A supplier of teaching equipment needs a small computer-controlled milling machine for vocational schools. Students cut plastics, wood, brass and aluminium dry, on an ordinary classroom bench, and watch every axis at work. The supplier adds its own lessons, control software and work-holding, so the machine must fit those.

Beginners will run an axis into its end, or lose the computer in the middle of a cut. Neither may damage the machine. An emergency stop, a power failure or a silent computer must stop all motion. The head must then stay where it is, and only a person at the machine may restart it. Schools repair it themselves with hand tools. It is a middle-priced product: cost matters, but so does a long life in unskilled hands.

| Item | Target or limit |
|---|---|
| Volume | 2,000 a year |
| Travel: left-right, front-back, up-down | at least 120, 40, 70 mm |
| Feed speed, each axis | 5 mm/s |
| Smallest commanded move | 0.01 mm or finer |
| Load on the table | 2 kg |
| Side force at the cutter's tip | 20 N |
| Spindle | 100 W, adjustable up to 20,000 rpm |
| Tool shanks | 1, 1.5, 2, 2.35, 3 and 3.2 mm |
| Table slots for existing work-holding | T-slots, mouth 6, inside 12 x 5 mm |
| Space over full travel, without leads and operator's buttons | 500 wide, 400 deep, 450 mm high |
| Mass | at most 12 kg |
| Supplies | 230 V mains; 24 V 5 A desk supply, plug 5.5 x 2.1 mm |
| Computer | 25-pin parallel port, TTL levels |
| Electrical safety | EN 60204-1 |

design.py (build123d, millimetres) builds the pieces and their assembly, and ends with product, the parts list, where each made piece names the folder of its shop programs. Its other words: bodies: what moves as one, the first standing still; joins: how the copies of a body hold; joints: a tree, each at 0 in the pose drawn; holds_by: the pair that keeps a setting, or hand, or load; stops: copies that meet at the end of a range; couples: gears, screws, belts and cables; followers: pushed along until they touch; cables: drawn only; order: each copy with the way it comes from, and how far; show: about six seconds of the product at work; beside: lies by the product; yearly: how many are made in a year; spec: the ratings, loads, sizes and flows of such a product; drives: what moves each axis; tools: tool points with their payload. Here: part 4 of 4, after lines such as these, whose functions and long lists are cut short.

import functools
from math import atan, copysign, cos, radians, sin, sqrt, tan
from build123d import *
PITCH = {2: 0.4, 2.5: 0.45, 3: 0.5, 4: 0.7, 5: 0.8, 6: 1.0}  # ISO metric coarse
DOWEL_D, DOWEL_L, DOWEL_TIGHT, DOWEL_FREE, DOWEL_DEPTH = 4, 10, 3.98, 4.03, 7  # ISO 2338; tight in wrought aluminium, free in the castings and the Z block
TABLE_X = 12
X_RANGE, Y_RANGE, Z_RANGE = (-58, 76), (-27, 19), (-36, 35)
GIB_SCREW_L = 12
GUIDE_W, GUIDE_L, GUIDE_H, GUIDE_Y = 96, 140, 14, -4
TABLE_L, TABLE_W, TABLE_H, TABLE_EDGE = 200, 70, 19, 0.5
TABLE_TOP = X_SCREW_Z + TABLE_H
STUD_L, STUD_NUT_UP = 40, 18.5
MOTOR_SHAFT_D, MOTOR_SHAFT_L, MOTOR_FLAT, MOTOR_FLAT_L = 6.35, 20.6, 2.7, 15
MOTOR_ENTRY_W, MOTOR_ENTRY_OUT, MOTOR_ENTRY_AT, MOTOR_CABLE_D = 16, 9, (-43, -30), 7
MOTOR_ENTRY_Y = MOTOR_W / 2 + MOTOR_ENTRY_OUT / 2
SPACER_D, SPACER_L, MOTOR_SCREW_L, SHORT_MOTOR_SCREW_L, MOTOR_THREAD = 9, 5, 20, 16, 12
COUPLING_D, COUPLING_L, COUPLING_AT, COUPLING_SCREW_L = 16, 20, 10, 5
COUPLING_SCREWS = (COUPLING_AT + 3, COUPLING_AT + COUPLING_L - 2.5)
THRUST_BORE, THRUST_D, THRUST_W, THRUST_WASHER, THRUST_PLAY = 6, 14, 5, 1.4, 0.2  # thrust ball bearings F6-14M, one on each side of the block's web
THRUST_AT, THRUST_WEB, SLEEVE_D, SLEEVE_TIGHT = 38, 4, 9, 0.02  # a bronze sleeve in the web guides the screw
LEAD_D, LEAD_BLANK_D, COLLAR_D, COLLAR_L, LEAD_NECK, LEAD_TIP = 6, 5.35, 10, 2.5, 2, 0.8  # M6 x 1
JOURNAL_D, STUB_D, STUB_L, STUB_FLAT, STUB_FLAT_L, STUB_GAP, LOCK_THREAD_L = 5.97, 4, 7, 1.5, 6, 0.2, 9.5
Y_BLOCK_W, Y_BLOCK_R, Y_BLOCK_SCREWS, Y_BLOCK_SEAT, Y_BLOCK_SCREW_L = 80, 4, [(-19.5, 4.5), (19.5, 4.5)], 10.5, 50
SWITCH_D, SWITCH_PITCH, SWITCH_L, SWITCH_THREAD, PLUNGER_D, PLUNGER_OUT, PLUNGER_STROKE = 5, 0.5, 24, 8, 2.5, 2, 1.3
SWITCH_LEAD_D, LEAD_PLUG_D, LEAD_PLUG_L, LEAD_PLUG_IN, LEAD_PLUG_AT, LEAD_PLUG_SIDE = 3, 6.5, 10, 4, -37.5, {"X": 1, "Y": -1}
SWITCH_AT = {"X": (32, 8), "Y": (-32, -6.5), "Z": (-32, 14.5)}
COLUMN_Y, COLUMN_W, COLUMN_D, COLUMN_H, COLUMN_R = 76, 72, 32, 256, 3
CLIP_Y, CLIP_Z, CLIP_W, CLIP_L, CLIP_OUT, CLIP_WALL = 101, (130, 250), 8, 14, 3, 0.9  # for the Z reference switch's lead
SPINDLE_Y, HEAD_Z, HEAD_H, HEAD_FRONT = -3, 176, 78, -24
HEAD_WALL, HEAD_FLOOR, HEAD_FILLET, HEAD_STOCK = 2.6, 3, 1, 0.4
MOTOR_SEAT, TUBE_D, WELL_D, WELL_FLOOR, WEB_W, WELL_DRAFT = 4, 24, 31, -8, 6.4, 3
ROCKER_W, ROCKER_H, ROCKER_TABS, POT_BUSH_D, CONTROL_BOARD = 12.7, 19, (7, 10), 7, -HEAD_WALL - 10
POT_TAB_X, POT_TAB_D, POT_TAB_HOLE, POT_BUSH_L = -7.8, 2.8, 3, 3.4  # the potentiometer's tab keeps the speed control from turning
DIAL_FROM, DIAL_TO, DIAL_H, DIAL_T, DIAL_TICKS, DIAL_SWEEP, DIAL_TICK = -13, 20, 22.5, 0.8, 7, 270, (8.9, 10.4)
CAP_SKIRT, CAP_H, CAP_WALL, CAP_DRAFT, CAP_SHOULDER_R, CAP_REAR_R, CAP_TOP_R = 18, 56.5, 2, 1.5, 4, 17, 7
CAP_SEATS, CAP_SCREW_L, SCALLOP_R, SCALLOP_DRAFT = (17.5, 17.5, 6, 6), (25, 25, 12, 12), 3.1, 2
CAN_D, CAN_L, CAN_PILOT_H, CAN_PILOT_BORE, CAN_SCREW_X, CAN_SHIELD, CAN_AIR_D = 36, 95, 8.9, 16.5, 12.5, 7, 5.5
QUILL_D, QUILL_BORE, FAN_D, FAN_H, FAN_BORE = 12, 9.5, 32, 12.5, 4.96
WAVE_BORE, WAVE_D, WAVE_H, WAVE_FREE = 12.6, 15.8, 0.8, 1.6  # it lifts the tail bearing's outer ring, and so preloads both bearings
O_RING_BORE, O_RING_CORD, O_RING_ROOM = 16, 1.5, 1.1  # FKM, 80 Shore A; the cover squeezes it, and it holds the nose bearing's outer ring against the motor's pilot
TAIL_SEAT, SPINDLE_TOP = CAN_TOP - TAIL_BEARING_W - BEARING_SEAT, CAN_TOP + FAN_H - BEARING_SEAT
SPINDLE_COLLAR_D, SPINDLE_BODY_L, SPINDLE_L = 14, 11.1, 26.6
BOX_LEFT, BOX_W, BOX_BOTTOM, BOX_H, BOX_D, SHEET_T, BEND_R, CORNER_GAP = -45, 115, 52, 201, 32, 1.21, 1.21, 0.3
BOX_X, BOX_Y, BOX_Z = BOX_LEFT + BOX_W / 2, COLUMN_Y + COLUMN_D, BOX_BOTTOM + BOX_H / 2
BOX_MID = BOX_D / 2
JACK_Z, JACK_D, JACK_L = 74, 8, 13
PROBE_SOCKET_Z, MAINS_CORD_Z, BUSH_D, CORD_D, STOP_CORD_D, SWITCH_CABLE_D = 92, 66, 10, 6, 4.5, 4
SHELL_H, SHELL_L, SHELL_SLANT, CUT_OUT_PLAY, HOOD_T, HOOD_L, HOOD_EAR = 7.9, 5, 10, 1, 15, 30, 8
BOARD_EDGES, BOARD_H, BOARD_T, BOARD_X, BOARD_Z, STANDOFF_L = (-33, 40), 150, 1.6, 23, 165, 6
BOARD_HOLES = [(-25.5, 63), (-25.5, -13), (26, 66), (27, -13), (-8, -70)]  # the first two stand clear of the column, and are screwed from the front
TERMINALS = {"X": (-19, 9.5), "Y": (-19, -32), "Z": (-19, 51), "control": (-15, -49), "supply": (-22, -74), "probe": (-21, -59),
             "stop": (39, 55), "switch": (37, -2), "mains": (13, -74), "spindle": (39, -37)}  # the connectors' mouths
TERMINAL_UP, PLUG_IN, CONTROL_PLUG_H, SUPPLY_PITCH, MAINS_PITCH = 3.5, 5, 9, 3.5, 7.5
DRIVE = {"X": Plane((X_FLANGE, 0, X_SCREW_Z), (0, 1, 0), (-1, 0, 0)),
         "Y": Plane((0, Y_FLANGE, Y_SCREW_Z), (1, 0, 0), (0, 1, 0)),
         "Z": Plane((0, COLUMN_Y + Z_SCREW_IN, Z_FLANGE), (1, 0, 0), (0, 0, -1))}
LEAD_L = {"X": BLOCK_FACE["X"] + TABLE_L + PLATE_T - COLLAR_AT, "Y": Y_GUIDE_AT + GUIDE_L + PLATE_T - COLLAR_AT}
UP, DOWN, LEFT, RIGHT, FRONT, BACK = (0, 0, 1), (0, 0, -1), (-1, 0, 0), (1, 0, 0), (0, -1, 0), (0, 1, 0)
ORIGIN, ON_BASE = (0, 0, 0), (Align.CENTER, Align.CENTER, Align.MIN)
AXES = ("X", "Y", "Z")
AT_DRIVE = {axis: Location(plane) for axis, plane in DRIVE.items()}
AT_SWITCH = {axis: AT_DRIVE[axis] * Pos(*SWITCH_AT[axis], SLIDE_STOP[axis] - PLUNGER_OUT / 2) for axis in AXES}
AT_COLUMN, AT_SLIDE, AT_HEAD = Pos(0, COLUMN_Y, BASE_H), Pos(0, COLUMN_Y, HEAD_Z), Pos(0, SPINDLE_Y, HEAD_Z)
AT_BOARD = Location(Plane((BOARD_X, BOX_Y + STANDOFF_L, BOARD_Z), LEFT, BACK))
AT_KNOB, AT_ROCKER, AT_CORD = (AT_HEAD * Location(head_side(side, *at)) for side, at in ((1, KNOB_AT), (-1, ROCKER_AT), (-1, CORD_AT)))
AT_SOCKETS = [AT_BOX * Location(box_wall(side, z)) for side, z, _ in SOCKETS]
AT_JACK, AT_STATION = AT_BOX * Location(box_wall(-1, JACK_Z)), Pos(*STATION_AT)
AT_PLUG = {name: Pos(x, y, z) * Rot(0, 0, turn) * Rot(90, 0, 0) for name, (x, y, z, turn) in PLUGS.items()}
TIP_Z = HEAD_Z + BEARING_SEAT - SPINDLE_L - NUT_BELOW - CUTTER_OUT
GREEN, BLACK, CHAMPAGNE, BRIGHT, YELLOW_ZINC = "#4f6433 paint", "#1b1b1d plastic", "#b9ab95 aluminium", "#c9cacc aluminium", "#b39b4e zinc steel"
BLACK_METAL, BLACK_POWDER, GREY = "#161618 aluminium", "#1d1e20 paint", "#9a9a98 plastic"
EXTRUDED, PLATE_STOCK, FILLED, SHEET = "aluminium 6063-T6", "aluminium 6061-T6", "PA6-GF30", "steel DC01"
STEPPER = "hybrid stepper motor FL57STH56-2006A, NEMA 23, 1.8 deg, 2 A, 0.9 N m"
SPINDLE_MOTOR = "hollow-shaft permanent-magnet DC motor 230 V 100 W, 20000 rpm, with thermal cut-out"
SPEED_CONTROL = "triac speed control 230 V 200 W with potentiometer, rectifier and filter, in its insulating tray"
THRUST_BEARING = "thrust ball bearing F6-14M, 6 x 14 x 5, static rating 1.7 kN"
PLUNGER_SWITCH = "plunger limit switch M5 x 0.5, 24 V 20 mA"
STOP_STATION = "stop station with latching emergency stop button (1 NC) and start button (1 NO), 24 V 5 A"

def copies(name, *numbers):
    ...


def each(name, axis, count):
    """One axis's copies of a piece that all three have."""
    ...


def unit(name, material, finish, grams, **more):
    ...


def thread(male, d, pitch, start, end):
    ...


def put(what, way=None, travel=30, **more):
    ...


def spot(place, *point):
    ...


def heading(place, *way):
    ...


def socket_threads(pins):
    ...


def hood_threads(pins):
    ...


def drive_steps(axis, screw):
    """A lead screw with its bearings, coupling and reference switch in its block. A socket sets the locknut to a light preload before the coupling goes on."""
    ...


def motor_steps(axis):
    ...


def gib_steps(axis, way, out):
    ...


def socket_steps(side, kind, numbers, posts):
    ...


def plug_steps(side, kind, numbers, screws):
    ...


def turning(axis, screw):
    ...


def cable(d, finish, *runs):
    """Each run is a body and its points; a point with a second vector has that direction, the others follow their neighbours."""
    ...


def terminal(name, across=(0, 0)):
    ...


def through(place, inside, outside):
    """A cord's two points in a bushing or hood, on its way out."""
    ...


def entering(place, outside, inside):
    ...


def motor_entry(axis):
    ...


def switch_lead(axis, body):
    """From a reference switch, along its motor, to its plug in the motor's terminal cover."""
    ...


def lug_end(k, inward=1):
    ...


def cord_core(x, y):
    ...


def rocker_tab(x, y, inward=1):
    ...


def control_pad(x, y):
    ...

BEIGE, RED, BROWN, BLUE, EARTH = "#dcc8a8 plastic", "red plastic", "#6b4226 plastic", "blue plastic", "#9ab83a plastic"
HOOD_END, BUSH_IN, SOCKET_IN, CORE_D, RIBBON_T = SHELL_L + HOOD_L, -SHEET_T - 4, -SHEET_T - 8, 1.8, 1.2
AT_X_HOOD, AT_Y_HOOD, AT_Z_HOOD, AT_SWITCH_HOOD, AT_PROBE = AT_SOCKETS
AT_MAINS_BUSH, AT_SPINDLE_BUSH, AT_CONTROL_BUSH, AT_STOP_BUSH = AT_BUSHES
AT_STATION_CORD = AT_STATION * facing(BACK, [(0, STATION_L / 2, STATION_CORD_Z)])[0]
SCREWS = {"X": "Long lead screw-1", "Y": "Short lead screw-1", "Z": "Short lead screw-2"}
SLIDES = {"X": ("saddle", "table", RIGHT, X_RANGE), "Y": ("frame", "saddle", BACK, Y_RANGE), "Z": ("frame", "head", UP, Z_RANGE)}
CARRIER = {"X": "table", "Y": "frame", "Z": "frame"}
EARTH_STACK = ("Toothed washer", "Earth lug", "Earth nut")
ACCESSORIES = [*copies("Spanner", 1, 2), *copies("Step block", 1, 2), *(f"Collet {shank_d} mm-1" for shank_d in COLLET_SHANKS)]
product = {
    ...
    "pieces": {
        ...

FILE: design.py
        "Stepper rear cap": unit(STEPPER, "aluminium A380", BRIGHT, 55),
        "Stepper cable entry": unit(STEPPER, "PA6", BLACK, 2, threads=[
            thread(False, SWITCH_D, SWITCH_PITCH, *((side * x, MOTOR_ENTRY_Y, LEAD_PLUG_AT) for x in (MOTOR_ENTRY_W / 2, MOTOR_ENTRY_W / 2 - LEAD_PLUG_IN))) for side in (-1, 1)]),
        "Stepper rotor": unit(STEPPER, "steel C45", "steel", 165),
        "Coupling": unit("beam coupling 16 x 20, bores 6.35 and 4, 1 N m", "aluminium 7075-T6", BRIGHT, 9,
                         threads=[thread(False, 3, PITCH[3], (0, COUPLING_D / 2, along), (0, bore / 2, along)) for along, bore in zip(COUPLING_SCREWS, (MOTOR_SHAFT_D, STUB_D))]),
        "Thrust bearing inner ring": unit(THRUST_BEARING, "bearing steel 100Cr6", "steel", 1.3),
        "Thrust bearing outer ring": unit(THRUST_BEARING, "bearing steel 100Cr6", "steel", 2),
        "Screw sleeve": unit(f"oiled sintered bronze bush {THRUST_BORE} x {SLEEVE_D} x {THRUST_WEB}", "sintered bronze", "bronze", 1),
        "Reference plug": unit("keyed sensor plug M5 x 0.5, two pins, 24 V 1 A", "PA6", BLACK, 1, threads=[thread(True, SWITCH_D, SWITCH_PITCH, (0, 0, -LEAD_PLUG_IN), ORIGIN)]),
        "Lead clip": unit("self-adhesive cable clip for 4 mm", "PA6", BLACK, 0.2),
        "Reference switch": unit(PLUNGER_SWITCH, "stainless steel 303", "steel", 3, threads=[thread(True, SWITCH_D, SWITCH_PITCH, ORIGIN, (0, 0, -SWITCH_L))]),
        "Switch plunger": unit(PLUNGER_SWITCH, "stainless steel 420", "steel", 0.4),
        "Spindle motor can": unit(SPINDLE_MOTOR, "steel DC01", "zinc steel", 250, threads=[
            thread(False, 3, PITCH[3], (x, 0, end), (x, 0, abs(end - CAN_SHIELD))) for x in (-CAN_SCREW_X, CAN_SCREW_X) for end in (0, CAN_L)]),
        "Spindle armature": unit(SPINDLE_MOTOR, "electrical steel M400-50A", "copper", 150),
        "Spindle fan": unit(f"radial fan wheel {FAN_D}, for a 5 shaft", FILLED, "white plastic", 3),
        "Wave washer": unit(f"wave washer {WAVE_BORE} x {WAVE_D}, {WAVE_FREE} high when free, 25 N at {WAVE_H}", "spring steel", "steel", 0.1),
        "Speed control": unit(SPEED_CONTROL, "FR4", "green plastic", 22, threads=[thread(True, POT_BUSH_D, 0.75, (0, 0, POT_BUSH_L), (0, 0, -HEAD_WALL))]),
        "Speed control shaft": unit(SPEED_CONTROL, "PA6", "white plastic", 1),
        "Speed control tray": unit(SPEED_CONTROL, "PA6 V0", "white plastic", 3),
        "Speed control nut": unit("panel nut M7 x 0.75", "brass C360", "brass", 0.8, threads=[thread(False, POT_BUSH_D, 0.75, ORIGIN, (0, 0, 2))]),
        "Spindle switch": unit("snap-in two-pole rocker switch 19 x 13, 250 V 6 A", "PA6", BLACK, 4),
        "Stop station": unit(STOP_STATION, "PC", "#e2b818 plastic", 90),
        "Stop button": unit(STOP_STATION, "PA6", "#c0281e plastic", 18),
        "Start button": unit(STOP_STATION, "PA6", "#2f8a3c plastic", 10),
        "Head cord bushing": unit("strain relief bushing 10 for a 6 cord, panel 2.6", "PA6", BLACK, 1),
        "Box cord bushing": unit("strain relief bushing 10 for a 6 cord, panel 1.2", "PA6", BLACK, 1),
        "Stop cord bushing": unit("strain relief bushing 10 for a 4.5 cord, panel 1.2", "PA6", BLACK, 1),
        "Earth lug": unit("crimp ring terminal M4", "copper", "tin", 1),
        "Toothed washer": unit("toothed lock washer DIN 6797 A 4.3", "spring steel", "zinc steel", 0.1),
        "Motor socket": unit("D-sub panel socket DA-15, 5 A", "steel DC01", "zinc steel", 9, threads=socket_threads(15)),
        "Switch socket": unit("D-sub panel socket DE-9, 5 A", "steel DC01", "zinc steel", 6, threads=socket_threads(9)),
        "Motor plug": unit("D-sub plug DA-15 with hood, 5 A", "steel DC01", "zinc steel", 7),
        "Motor plug hood": unit("D-sub plug DA-15 with hood, 5 A", "ABS", GREY, 9, threads=hood_threads(15)),
        "Switch plug": unit("D-sub plug DE-9 with hood, 5 A", "steel DC01", "zinc steel", 5),
        "Switch plug hood": unit("D-sub plug DE-9 with hood, 5 A", "ABS", GREY, 7, threads=hood_threads(9)),
        "Jack post": unit("D-sub jack post M3", "brass C360", "zinc steel", 1,
                          threads=[thread(True, 3, PITCH[3], (0, 0, -6), ORIGIN), thread(False, 3, PITCH[3], (0, 0, SHELL_L), (0, 0, 0.4))]),
        "Control plug": unit("moulded D-sub plug DB-25", "PVC", "#d8d2c8 plastic", 35),
        "Mains plug": unit("earthed mains plug CEE 7/7, 250 V 16 A", "PVC", BLACK, 40),
        "Cutter": unit("carbide slot drill 3 mm, two flutes", "tungsten carbide", "steel", 3),
        **{f"{kind} bearing {ring} ring": {"bought": f"BEARING {number}"} for kind, number in (("Nose", 6800), ("Tail", 625)) for ring in ("inner", "outer")},
        **{name: {"bought": size} for name, size in {
            "Dowel": f"ISO2338 {DOWEL_D}x{DOWEL_L}", "End plate screw": "ISO7045 M3x10", "Gib screw": f"ISO4026 M3x{GIB_SCREW_L}",
            "Gib locknut": "ISO4032 M3", "Ruler screw": "ISO7045 M2x4", "Y block screw": f"ISO4762 M4x{Y_BLOCK_SCREW_L}",
            "Column screw": "ISO4762 M5x25", "Bearing nut": "ISO7040 M6", "Coupling screw": f"ISO4026 M3x{COUPLING_SCREW_L}",
            "Motor washer": "ISO7089 M4", "Motor screw": f"ISO7045 M4x{MOTOR_SCREW_L}", "Short motor screw": f"ISO7045 M4x{SHORT_MOTOR_SCREW_L}",
            "Switch locknut": "ISO4035 M5x0.5", "Sheet screw": "ISO7380 M3x6", "Supply jack": "JACK 5.5x2.1", "Supply jack nut": f"ISO4035 M{JACK_D}x1", "Board nut": "ISO4032 M3",
            "Head screw": "ISO4762 M4x12", "Front cap screw": f"ISO7045 M3x{CAP_SCREW_L[0]}", "Rear cap screw": f"ISO4762 M3x{CAP_SCREW_L[2]}",
            "Nose O-ring": f"ORING {O_RING_BORE}x{O_RING_CORD}",
            "Spindle motor screw": "ISO10642 M3x22", "Box screw": "ISO7380 M4x8", "Standoff": f"STANDOFF M3x{STANDOFF_L}", "Lid nut": "CLINCH M3",
            "Lid screw": "ISO4017 M3x6", "Earth screw": "ISO7045 M4x10", "Earth nut": "ISO4032 M4", "Jack screw": "ISO7045 M3x12", "Hood screw": "ISO7045 M2x10"}.items()},
        **{name: {"bought": size, "finish": "zinc steel"} for name, size in {
            "Guide screw": "ISO7380 M4x16", "Tongue screw": "ISO10642 M4x16", "Board screw": "ISO7380 M3x6", "Front board screw": "ISO7380 M3x12"}.items()},
        **{name: {"bought": size, "finish": YELLOW_ZINC} for name, size in {"Clamp stud": f"ROD M5x{STUD_L}", "Clamp washer": "ISO7089 M5", "Clamp nut": "ISO4032 M5"}.items()},
    },
    "bodies": {
        "frame": ["Base-1"],
        "saddle": ["Saddle-1", *copies("Feed nut", 1, 2), *copies("Long gib", 1, 2), *(copy for name in ("Gib screw", "Gib locknut") for axis in "XY" for copy in each(name, axis, 3))],
        "table": ["Table-1", "Table end plate-1", *copies("End plate screw", 5, 6), "Ruler-1", "Ruler screw-1", "X block-1",
                  *(copy for name in ("Slot nut", "Clamp stud", "Clamp", "Clamp washer", "Clamp nut", "Tongue screw", "Thrust bearing outer ring") for copy in copies(name, 1, 2)),
                  *(f"{name}-1" for name in ("Screw sleeve", "Reference plug", "Stepper front cap", "Stepper stator", "Stepper rear cap", "Stepper cable entry", "Reference switch", "Switch locknut")),
                  *(copy for name in ("Motor spacer", "Motor washer", "Motor screw") for copy in each(name, "X", 4))],
        "head": ["Z slide-1", "Feed nut-3", "Long gib-3", *each("Gib screw", "Z", 3), *each("Gib locknut", "Z", 3), *copies("Dowel", 5, 6), "Cover strip-1", *copies("Sheet screw", 5, 6, 7, 8),
                 "Head housing-1", *copies("Head screw", 1, 2, 3, 4), "Head cap-1", *copies("Front cap screw", 1, 2), *copies("Rear cap screw", 1, 2), "Speed chart-1", "Dial plate-1",
                 "Speed control-1", "Speed control tray-1", "Speed control nut-1", "Spindle switch-1", "Head cord bushing-1", "Spindle motor can-1", "Nose bearing outer ring-1", "Nose O-ring-1", "Nose cover-1",
                 "Tail bearing outer ring-1", "Wave washer-1", "Baffle-1", *copies("Spindle motor screw", 1, 2), "Earth screw-2", "Earth lug-2", "Toothed washer-2", "Earth nut-2"],
        "spindle": ["Spindle armature-1", "Spindle shaft-1", "Nose bearing inner ring-1", "Tail bearing inner ring-1", "Spindle fan-1", "Collet-1", "Collet nut-1", "Cutter-1"],
        "knob": ["Speed control shaft-1", "Speed knob-1"],
        **{f"{axis} screw": turning(axis, SCREWS[axis]) for axis in AXES},
        **{f"{axis} plunger": each("Switch plunger", axis, 1) for axis in AXES},
    },
    # The screws of the feed drives and of the spindle, and the studs in their slot nuts, go in with medium thread locker, which is no join here
    # The clamps lie loose on the empty table, their nuts run up; on work, a step block props each heel and the nut draws it down. They ride with the table
    # The collet nut, the gib screws and the ruler's screw are drawn as set and stand in their bodies, without joints of their own
    "joins": [
        *([dowel, piece, "press"] for k, piece in enumerate(("Y guide-1", "Column-1", "Z slide-1", "Column-1")) for dowel in copies("Dowel", 2 * k + 1, 2 * k + 2)),
        ["Feed nut-1", "Saddle-1", "press"], ["Feed nut-2", "Saddle-1", "press"], ["Feed nut-3", "Z slide-1", "press"],
        *([clamp, "Table-1", "rests"] for clamp in copies("Clamp", 1, 2)),
        *([*each("Screw sleeve", axis, 1), f"{axis} block-1", "press"] for axis in AXES),
        *([f"{name}-1", "Spindle shaft-1", "press"] for name in ("Nose bearing inner ring", "Spindle armature", "Tail bearing inner ring", "Spindle fan")), ["Collet-1", "Cutter-1", "clamp"],
        ["Speed knob-1", "Speed control shaft-1", "press"], *([film, "Head housing-1", "glue"] for film in ("Speed chart-1", "Dial plate-1")),
        *([clip, "Column-1", "glue"] for clip in copies("Lead clip", 1, 2)),
        ["Spindle switch-1", "Head housing-1", "snap"], ["Head cord bushing-1", "Head housing-1", "snap"],
        *([bushing, "Driver box-1", "snap"] for bushing in copies("Box cord bushing", 1, 2)), *([bushing, "Box lid-1", "snap"] for bushing in ("Box cord bushing-3", "Stop cord bushing-1")),
        *([f"Standoff-{k + 1}", "Driver box-1", "press"] for k in range(len(BOARD_HOLES))), *([nut, "Box lid-1", "press"] for nut in copies("Lid nut", 1, 2, 3, 4)),
    ],
    # Z has its whole stroke, at whose lower end the collet nut is 14 above the table; the program keeps a cutter that stands out further off the table.
    "joints": [
        *({"name": axis, "type": "slide", "on": on, "moves": moves, "at": list(DRIVE[axis].origin), "axis": list(way), "range": list(travel)}
          for axis in "YXZ" for on, moves, way, travel in [SLIDES[axis]]),
        {"name": "spindle", "type": "hinge", "on": "head", "moves": "spindle", "at": [0, SPINDLE_Y, HEAD_Z], "axis": list(DOWN)},
        {"name": "speed knob", "type": "hinge", "on": "head", "moves": "knob", "at": spot(AT_KNOB, 0, 0, 0), "axis": heading(AT_KNOB, 0, 0, -1), "range": [-DIAL_SWEEP / 2, DIAL_SWEEP / 2],
         "holds_by": ["Speed control shaft-1", "Speed control-1"]},
        *({"name": f"{axis} screw", "type": "hinge", "on": CARRIER[axis], "moves": f"{axis} screw", "at": list(DRIVE[axis].origin), "axis": list(SLIDES[axis][2])} for axis in AXES),
        *({"name": f"{axis} plunger", "type": "slide", "on": CARRIER[axis], "moves": f"{axis} plunger", "at": spot(AT_SWITCH[axis], 0, 0, 0), "axis": list(-DRIVE[axis].z_dir),
           "range": [0, PLUNGER_STROKE]} for axis in AXES),
    ],
    "couples": [{"follows": f"{axis} screw", "drive": axis, "ratio": turn * 360 / PITCH[LEAD_D], "between": [SCREWS[axis], *each("Feed nut", axis, 1)]} for axis, turn in zip(AXES, (1, -1, -1))],
    "followers": [{"joint": f"{axis} plunger", "between": [*each("Switch plunger", axis, 1), slide], "toward": -1} for axis, slide in zip(AXES, ("Saddle-1", "Saddle-1", "Z slide-1"))],
    "stops": [{"joint": "X", "at": X_RANGE[0], "between": ["X block-1", "Saddle-1"]}, {"joint": "X", "at": X_RANGE[1], "between": ["Table end plate-1", "Saddle-1"]},
              {"joint": "Y", "at": Y_RANGE[0], "between": ["Saddle-1", "Y front plate-1"]}, {"joint": "Y", "at": Y_RANGE[1], "between": ["Saddle-1", "Y end plate-1"]},
              {"joint": "Z", "at": Z_RANGE[0], "between": ["Z slide-1", "Chip guard-1"]}, {"joint": "Z", "at": Z_RANGE[1], "between": ["Z slide-1", "Z block-1"]}],
    "drives": [*({"joint": axis, "by": [*each("Stepper stator", axis, 1), *each("Stepper rotor", axis, 1)], "rated": 450, "peak": 900, "speed": 5} for axis in AXES),
               {"joint": "spindle", "by": ["Spindle motor can-1", "Spindle armature-1"], "rated": 0.045, "peak": 0.15, "speed": 120000}],
    "tools": [{"on": "Cutter-1", "at": [0, SPINDLE_Y, TIP_Z], "payload_kg": 0.01}, {"on": "Table-1", "at": [TABLE_X, 0, TABLE_TOP], "payload_kg": 2}],
    # Rails: 24 V 5 A from a desk supply, which is left out, by the jack, fuse F1, the stop button and the holding relay K1 to the three stepper drivers and K2's coil;
    #   5 V 0.05 A from the board's regulator, ahead of the stop button, for the drivers' logic, the input buffers and the switches' pull-ups;
    #   230 V 1 A from the mains plug, through a fuse and a contact of relay K2 in each pole, to the head;
    #   the coil of relay K3 lies across the poles between the fuses and K2, and its contact is in series with K1's coil.
    # X, Y and Z steppers, 1.28 A a phase and half of it at rest: drivers U1 to U3, each through its 15-pin socket and beige cable.
    # X and Y reference switches: their leads plug into the motors' terminal covers. Z reference switch: the grey lead and the 9-pin socket. Each input has a filter.
    # Step, direction, spindle, the watchdog's pulses, the three switches, the probe and the rail's state: the white cable to the computer's parallel port, at TTL levels.
    # Tool-setting probe: the free 9-pin socket on the box's right side.
    # Spindle motor with its fan: the black cord, the two-pole rocker switch, and the speed control. Box, lid and head are earthed, each at its own screw.
    # Stop and start buttons: the thin beige lead. The stop button, a loss of either supply or the end of the computer's pulses drops K1, and all four motors stop;
    #   only the start button pulls it in again. The rail's state goes high then, and the computer ends its program; its pulses go on. There are no brakes or encoders.
    # The cores from each socket to its plug on the board, and the stop station's three, are drawn as one cable
    "cables": [
        cable(MOTOR_CABLE_D, BEIGE, ("frame", *through(AT_X_HOOD, HOOD_END - 12, HOOD_END), (135, 120, 156), (161, 110, 126), (179, 98, 93), (186, 86, 62), (172, 74, 33), (145, 70, 19), (116, 66, 17),
                                     (94, 52, 20)), ("table", (89, 26, 22), (108, 3, 25), (140, 0, 29.5), *motor_entry("X"))),
        cable(MOTOR_CABLE_D, BEIGE, ("frame", *through(AT_Y_HOOD, HOOD_END - 12, HOOD_END), (146, 118, 126), (184, 104, 107), (210, 86, 78), (221, 74, 47), (215, 58, 16), (196, 38, 4), (169, 10, 4),
                                     (134, -20, 5), (94, -50, 9), (66, -89, 12), (42, -121, 14), (16, -133, 16), *motor_entry("Y"))),
        cable(MOTOR_CABLE_D, BEIGE, ("frame", *through(AT_Z_HOOD, HOOD_END - 12, HOOD_END - 3), (121, 145, 212), (104, 169, 226), (72, 172, 262), (42, 160, 298), (14, 134, 322), *motor_entry("Z"))),
        switch_lead("X", "table"), switch_lead("Y", "frame"),
        cable(SWITCH_CABLE_D, "#8b8d8e plastic", ("frame", *through(AT_SWITCH_HOOD, HOOD_END - 12, HOOD_END + 2), (-100, 122, 98), (-110, 116, 80), (-96, 108, 68), (-71, 104, 77), (-49, 102, 85), ((-COLUMN_W / 2 - CLIP_OUT, CLIP_Y, 102), UP),
                                     ((-COLUMN_W / 2 - CLIP_OUT, CLIP_Y, 270), UP), (-41, 114, 298), (-38, 118, 318), ((-33, 98, 331), FRONT), ((-32, 84, 331), FRONT),
                                     (spot(AT_DRIVE["Z"], *SWITCH_AT["Z"], 0), DOWN), (spot(AT_SWITCH["Z"], 0, 0, -SWITCH_L), DOWN))),
        cable(CORD_D, "black rubber", ("head", *through(AT_CORD, -HEAD_WALL - 4, 5)), ("frame", (-63, 52, 226), (-78, 70, 198), (-98, 105, 174), (-111, 134, 153), (-97, 143, 134), (-74, 130, 128),
                                                                                       *entering(AT_SPINDLE_BUSH, 5, BUSH_IN))),
        cable(CORD_D, "#d8d2c8 plastic", ("frame", *through(AT_CONTROL_BUSH, BUSH_IN, 4), (62, 166, 111), (96, 172, 97), (118, 172, 84), (140, 170, 64), (160, 166, 44),
                                          (172, 160, 22), *entering(AT_PLUG["control"], 8, -8))),
        cable(STOP_CORD_D, BEIGE, ("frame", *through(AT_STOP_BUSH, BUSH_IN, 4), (68, 166, 71), (102, 176, 68), (137, 184, 65), (162, 196, 58), (186, 203, 36), (218, 196, 10), (250, 165, 3.5),
                                   (263, 100, 3), (265, 10, 3), (265, -28, 9), *entering(AT_STATION_CORD, 10, -8))),
        cable(CORD_D, "black rubber", ("frame", *through(AT_MAINS_BUSH, BUSH_IN, 5), (110, 132, 73), (143, 142, 72), (162, 146, 63), (175, 136, 43), (173, 115, 23), *entering(AT_PLUG["mains"], 2, -8))),
        *(cable(3, GREY, ("frame", (spot(place, 0, 0, SOCKET_IN), LEFT), (terminal(name, (PLUG_IN, 0)), LEFT))) for name, place in (*zip(AXES, AT_SOCKETS), ("probe", AT_PROBE))),
        cable(2, GREY, ("frame", (spot(AT_SWITCH_HOOD, 0, 0, SOCKET_IN), RIGHT), (-25, 133, 118), (-23, 131, 148), (terminal("switch", (-PLUG_IN, 0)), RIGHT))),
        # What reaches the lid has a loop, so that the lid can be lifted off and laid aside: the computer's cores, the stop station's and the lid's earth.
        cable(RIBBON_T, GREY, ("frame", (spot(AT_CONTROL_BUSH, 0, 0, BUSH_IN), FRONT), ((39, 131, 122), UP), ((39, 131, 158), UP), ((26, 131, 158), DOWN), ((26, 130, 114), DOWN), ((32, 129, 108), RIGHT),
                               (spot(AT_BOARD, *TERMINALS["control"], BOARD_T + CONTROL_PLUG_H), FRONT))),
        cable(3, RED, ("frame", (spot(AT_STOP_BUSH, 0, 0, BUSH_IN), FRONT), ((37, 131, 76), LEFT), (22, 135, 84), ((16, 135.5, 110), UP), ((16, 135.5, 170), UP), ((-12, 134, 196), LEFT), ((-32, 126, 208), UP),
                       (terminal("stop"), RIGHT))),
        *(cable(CORE_D, finish, ("frame", (spot(AT_JACK, 1.5 * side, 0, -JACK_L), RIGHT), ((-5, 126 + 1.5 * side, JACK_Z), RIGHT), ((34, 122 + 1.5 * side, JACK_Z + 2), RIGHT),
                                 (terminal("supply", (-side * SUPPLY_PITCH / 2, 0)), UP))) for side, finish in ((1, RED), (-1, BLACK))),
        *(cable(CORE_D, finish, ("frame", (spot(AT_MAINS_BUSH, side, 1, BUSH_IN), LEFT), ((30, BOX_Y + BOX_MID, MAINS_CORD_Z + side), LEFT), (terminal("mains", (-side * MAINS_PITCH / 2, 0)), UP)))
          for side, finish in ((1, BROWN), (-1, BLUE))),
        *(cable(CORE_D, finish, ("frame", (spot(AT_SPINDLE_BUSH, side, -1, BUSH_IN), RIGHT), (terminal("spindle", (0, -side * MAINS_PITCH / 2)), RIGHT)))
          for side, finish in ((1, BLUE), (-1, BROWN))),
        cable(CORE_D, EARTH, ("frame", (spot(AT_MAINS_BUSH, -1, -1.5, BUSH_IN), LEFT), (46, 126, 60), (28, 124, 58), (23, 116, 58), lug_end(0))),
        cable(CORE_D, EARTH, ("frame", (spot(AT_SPINDLE_BUSH, 0, 1, BUSH_IN), RIGHT), (-24, 114, 112), (-14, 112, 88), (10, 113, 79), lug_end(3))),
        cable(CORE_D, EARTH, ("frame", lug_end(2, -1), ((-31, 132, 87), LEFT), ((-39, 127, 74), DOWN), ((-24, 116, 63), RIGHT), ((28, 112, 65), RIGHT), lug_end(4))),
        cable(CORE_D, BROWN, ("head", cord_core(1, 0), spot(AT_HEAD, -10, 45, 61), spot(AT_HEAD, -5, 40, 51), rocker_tab(1, 1))),
        cable(CORE_D, BLUE, ("head", cord_core(-1, 1), spot(AT_HEAD, -8, 51, 63), spot(AT_HEAD, -3, 48, 52), rocker_tab(-1, 1))),
        *(cable(CORE_D, finish, ("head", rocker_tab(side, -1, -1), control_pad(2 - 4 * side, -32))) for side, finish in ((1, BROWN), (-1, BLUE))),
        cable(CORE_D, EARTH, ("head", cord_core(-1, -1), spot(AT_HEAD, -8, 52, 55), spot(AT_HEAD, 2, 36, 40), spot(AT_HEAD, 0, 24, 15), lug_end(1))),
        *(cable(CORE_D, finish, ("head", (pad[0], heading(AT_KNOB, 0, 0, -1)), spot(AT_HEAD, 4 * side, 28, 60), spot(AT_HEAD, 16 * side, 19, 78), (spot(AT_HEAD, 19.8 * side, 4, MOTOR_SEAT + CAN_L - 16), FRONT)))
          for side, finish, pad in ((1, RED, control_pad(-12, -13)), (-1, BLACK, control_pad(-12, -18)))),
    ],
    "order": [
        put("Base-1"), {"group": "guide", "steps": [put("Y guide-1"), put(copies("Dowel", 1, 2), DOWN, 12)]}, put("@guide", UP), put(copies("Guide screw", 1, 2, 3, 4), UP),
        {"group": "saddle", "steps": [put("Saddle-1"), put("Feed nut-1", UP), put("Feed nut-2", DOWN), *gib_steps("Y", FRONT, LEFT)]},
        put("@saddle", FRONT, GUIDE_L),
        put("Y front plate-1", FRONT), put(copies("End plate screw", 1, 2), FRONT), put("Y end plate-1", BACK), put([*copies("End plate screw", 3, 4), *copies("Guide screw", 5, 6)], BACK),
        put("Table-1", RIGHT, TABLE_L), *gib_steps("X", RIGHT, FRONT), put("Ruler-1", FRONT), put("Ruler screw-1", FRONT),
        *drive_steps("X", SCREWS["X"]), put("@X drive", RIGHT, LEAD_L["X"] + 30), put(copies("Tongue screw", 1, 2), UP), *motor_steps("X"), put("Reference plug-1", BACK, 10),
        put("Table end plate-1", LEFT), put(copies("End plate screw", 5, 6), LEFT),
        *drive_steps("Y", SCREWS["Y"]), put(copies("Motor spacer", 13, 14), FRONT, 10), put("@Y drive", FRONT, LEAD_L["Y"] + 20), put(copies("Y block screw", 1, 2), FRONT, Y_BLOCK_SCREW_L + 10),
        *motor_steps("Y"), put("Reference plug-2", LEFT, 10),
        {"group": "spindle", "steps": [
            put("Spindle shaft-1"), put(["Nose bearing inner ring-1", "Nose bearing outer ring-1"], UP, SPINDLE_TOP + 5), put(["Spindle motor can-1", "Spindle armature-1"], UP, SPINDLE_TOP + 5),
            put("Wave washer-1", UP), put(["Tail bearing inner ring-1", "Tail bearing outer ring-1"], UP), put("Baffle-1", UP), put(copies("Sheet screw", 7, 8), UP), put("Spindle fan-1", UP)]},
        {"group": "head", "steps": [
            put("Head housing-1"), put("Earth screw-2", DOWN), *(put(f"{name}-2", UP, HEAD_H) for name in EARTH_STACK),
            put(["Speed control-1", "Speed control shaft-1", "Speed control tray-1"], path=[heading(AT_KNOB, 0, 0, -15), [0, 0, HEAD_H]]),
            *(put(copy, heading(AT_KNOB, 0, 0, 1), 15) for copy in ("Speed control nut-1", "Dial plate-1", "Speed knob-1")),
            put("Spindle switch-1", heading(AT_ROCKER, 0, 0, 1)), put("Head cord bushing-1", heading(AT_CORD, 0, 0, 1)),
            put("@spindle", UP, HEAD_H + SPINDLE_L + 20), put("Nose O-ring-1", DOWN), put("Nose cover-1", DOWN), put(copies("Spindle motor screw", 1, 2), DOWN),
            put("Head cap-1", UP, CAP_H), put([*copies("Front cap screw", 1, 2), *copies("Rear cap screw", 1, 2)], UP, CAP_H + 10), put("Speed chart-1", FRONT, 10)]},
        {"group": "slide", "steps": [put("Z slide-1"), put("Feed nut-3", BACK), put(copies("Dowel", 5, 6), FRONT), put("@head", FRONT), put(copies("Head screw", 1, 2, 3, 4), BACK),
                                     put("Cover strip-1", BACK), put(copies("Sheet screw", 5, 6), BACK)]},
        {"group": "lid", "steps": [put("Box lid-1"), put(copies("Lid nut", 1, 2), DOWN, 10), put(copies("Lid nut", 3, 4), UP, 10), put(["Box cord bushing-3", "Stop cord bushing-1"], BACK, 10),
                                   put("Earth screw-3", BACK), *(put(f"{name}-3", FRONT) for name in EARTH_STACK)]},
        {"group": "box", "steps": [put("Driver box-1"), put([f"Standoff-{k + 1}" for k in range(len(BOARD_HOLES))], FRONT, 10), put(copies("Front board screw", 1, 2), FRONT, 15),
                                   put("Earth screw-1", FRONT), *(put(f"{name}-1", BACK, BOX_D) for name in EARTH_STACK),
                                   put("Earth screw-4", FRONT), *(put(copy, BACK, BOX_D) for copy in ("Toothed washer-4", "Earth lug-4", "Earth lug-5", "Earth nut-4")),
                                   *socket_steps(1, "Motor", (1, 2, 3), range(1, 7)), *socket_steps(-1, "Switch", (1,), (7, 8)), *socket_steps(1, "Switch", (2,), (9, 10)),
                                   put("Box cord bushing-1", RIGHT, 10), put("Box cord bushing-2", LEFT, 10),
                                   put("Supply jack-1", LEFT, 20), put("Supply jack nut-1", path=[[20, 0, 0], [0, BOX_D, 0]]),
                                   *plug_steps(1, "Motor", (1, 2, 3), range(1, 7)), *plug_steps(-1, "Switch", (1,), (7, 8))]},
        *drive_steps("Z", SCREWS["Z"]),
        {"group": "column", "steps": [
            put("Column-1"), put(copies("Dowel", 3, 4), DOWN, 12), put("@slide", UP, COLUMN_H), *gib_steps("Z", UP, LEFT), put("Chip guard-1", FRONT, 15), put(copies("Sheet screw", 1, 2, 3, 4), FRONT, 15),
            put(copies("Dowel", 7, 8), UP, 12), put("@Z drive", UP, LEAD_L["Y"] + 30), put(copies("Column screw", 5, 6), UP, 40), *motor_steps("Z"),
            put("@box", BACK, 40), put(copies("Box screw", 1, 2, 3, 4), BACK, 40), put("Driver board-1", BACK, 40), put([*copies("Board screw", 1, 2, 3), *copies("Board nut", 1, 2)], BACK, 40),
            put(copies("Lead clip", 1, 2), LEFT, 10)]},
        put("@column", UP, 60), put(copies("Column screw", 1, 2, 3, 4), DOWN, 60),
        put("@lid", BACK), put(copies("Lid screw", 1, 2), UP, 10), put(copies("Lid screw", 3, 4), DOWN, 8),
        put("Collet-1", DOWN, 20), put("Collet nut-1", DOWN, 15), put("Cutter-1", DOWN, 25),
        put(copies("Slot nut", 1, 2), LEFT, TABLE_L), put(copies("Clamp stud", 1, 2), UP, 15), *(put(copies(name, 1, 2), UP, STUD_L) for name in ("Clamp", "Clamp washer", "Clamp nut")),
        put(["Control plug-1", "Mains plug-1"], UP), put(["Stop station-1", "Stop button-1", "Start button-1"], UP), put(ACCESSORIES, UP),
    ],
    "beside": ACCESSORIES,
    "show": [{"move": {"speed knob": 90, "spindle": 360}, "seconds": 0.7},
             {"move": {"X": -30, "Y": -15, "Z": -20, "spindle": 1440}, "seconds": 1.2},
             {"move": {"Z": -35, "spindle": 2160}, "seconds": 0.6},
             {"move": {"X": 12, "spindle": 3240}, "seconds": 1, "steady": True},
             {"move": {"Y": 12, "spindle": 3960}, "seconds": 0.7, "steady": True},
             {"move": {"X": -30, "spindle": 5040}, "seconds": 1, "steady": True},
             {"move": {"Y": -15, "spindle": 5760}, "seconds": 0.7, "steady": True},
             {"move": {"X": 50, "Y": 0, "Z": 25, "spindle": 6480, "speed knob": 0}, "seconds": 1.3}],
    "spec": {"grams": 10900,
             "volts": 230, "watts": 100,
             "loads": [{"on": "Cutter-1", "newtons": 20, "way": list(RIGHT), "at": [0, SPINDLE_Y, TIP_Z]}, {"on": "Table-1", "newtons": 20, "way": list(DOWN)}]},
}
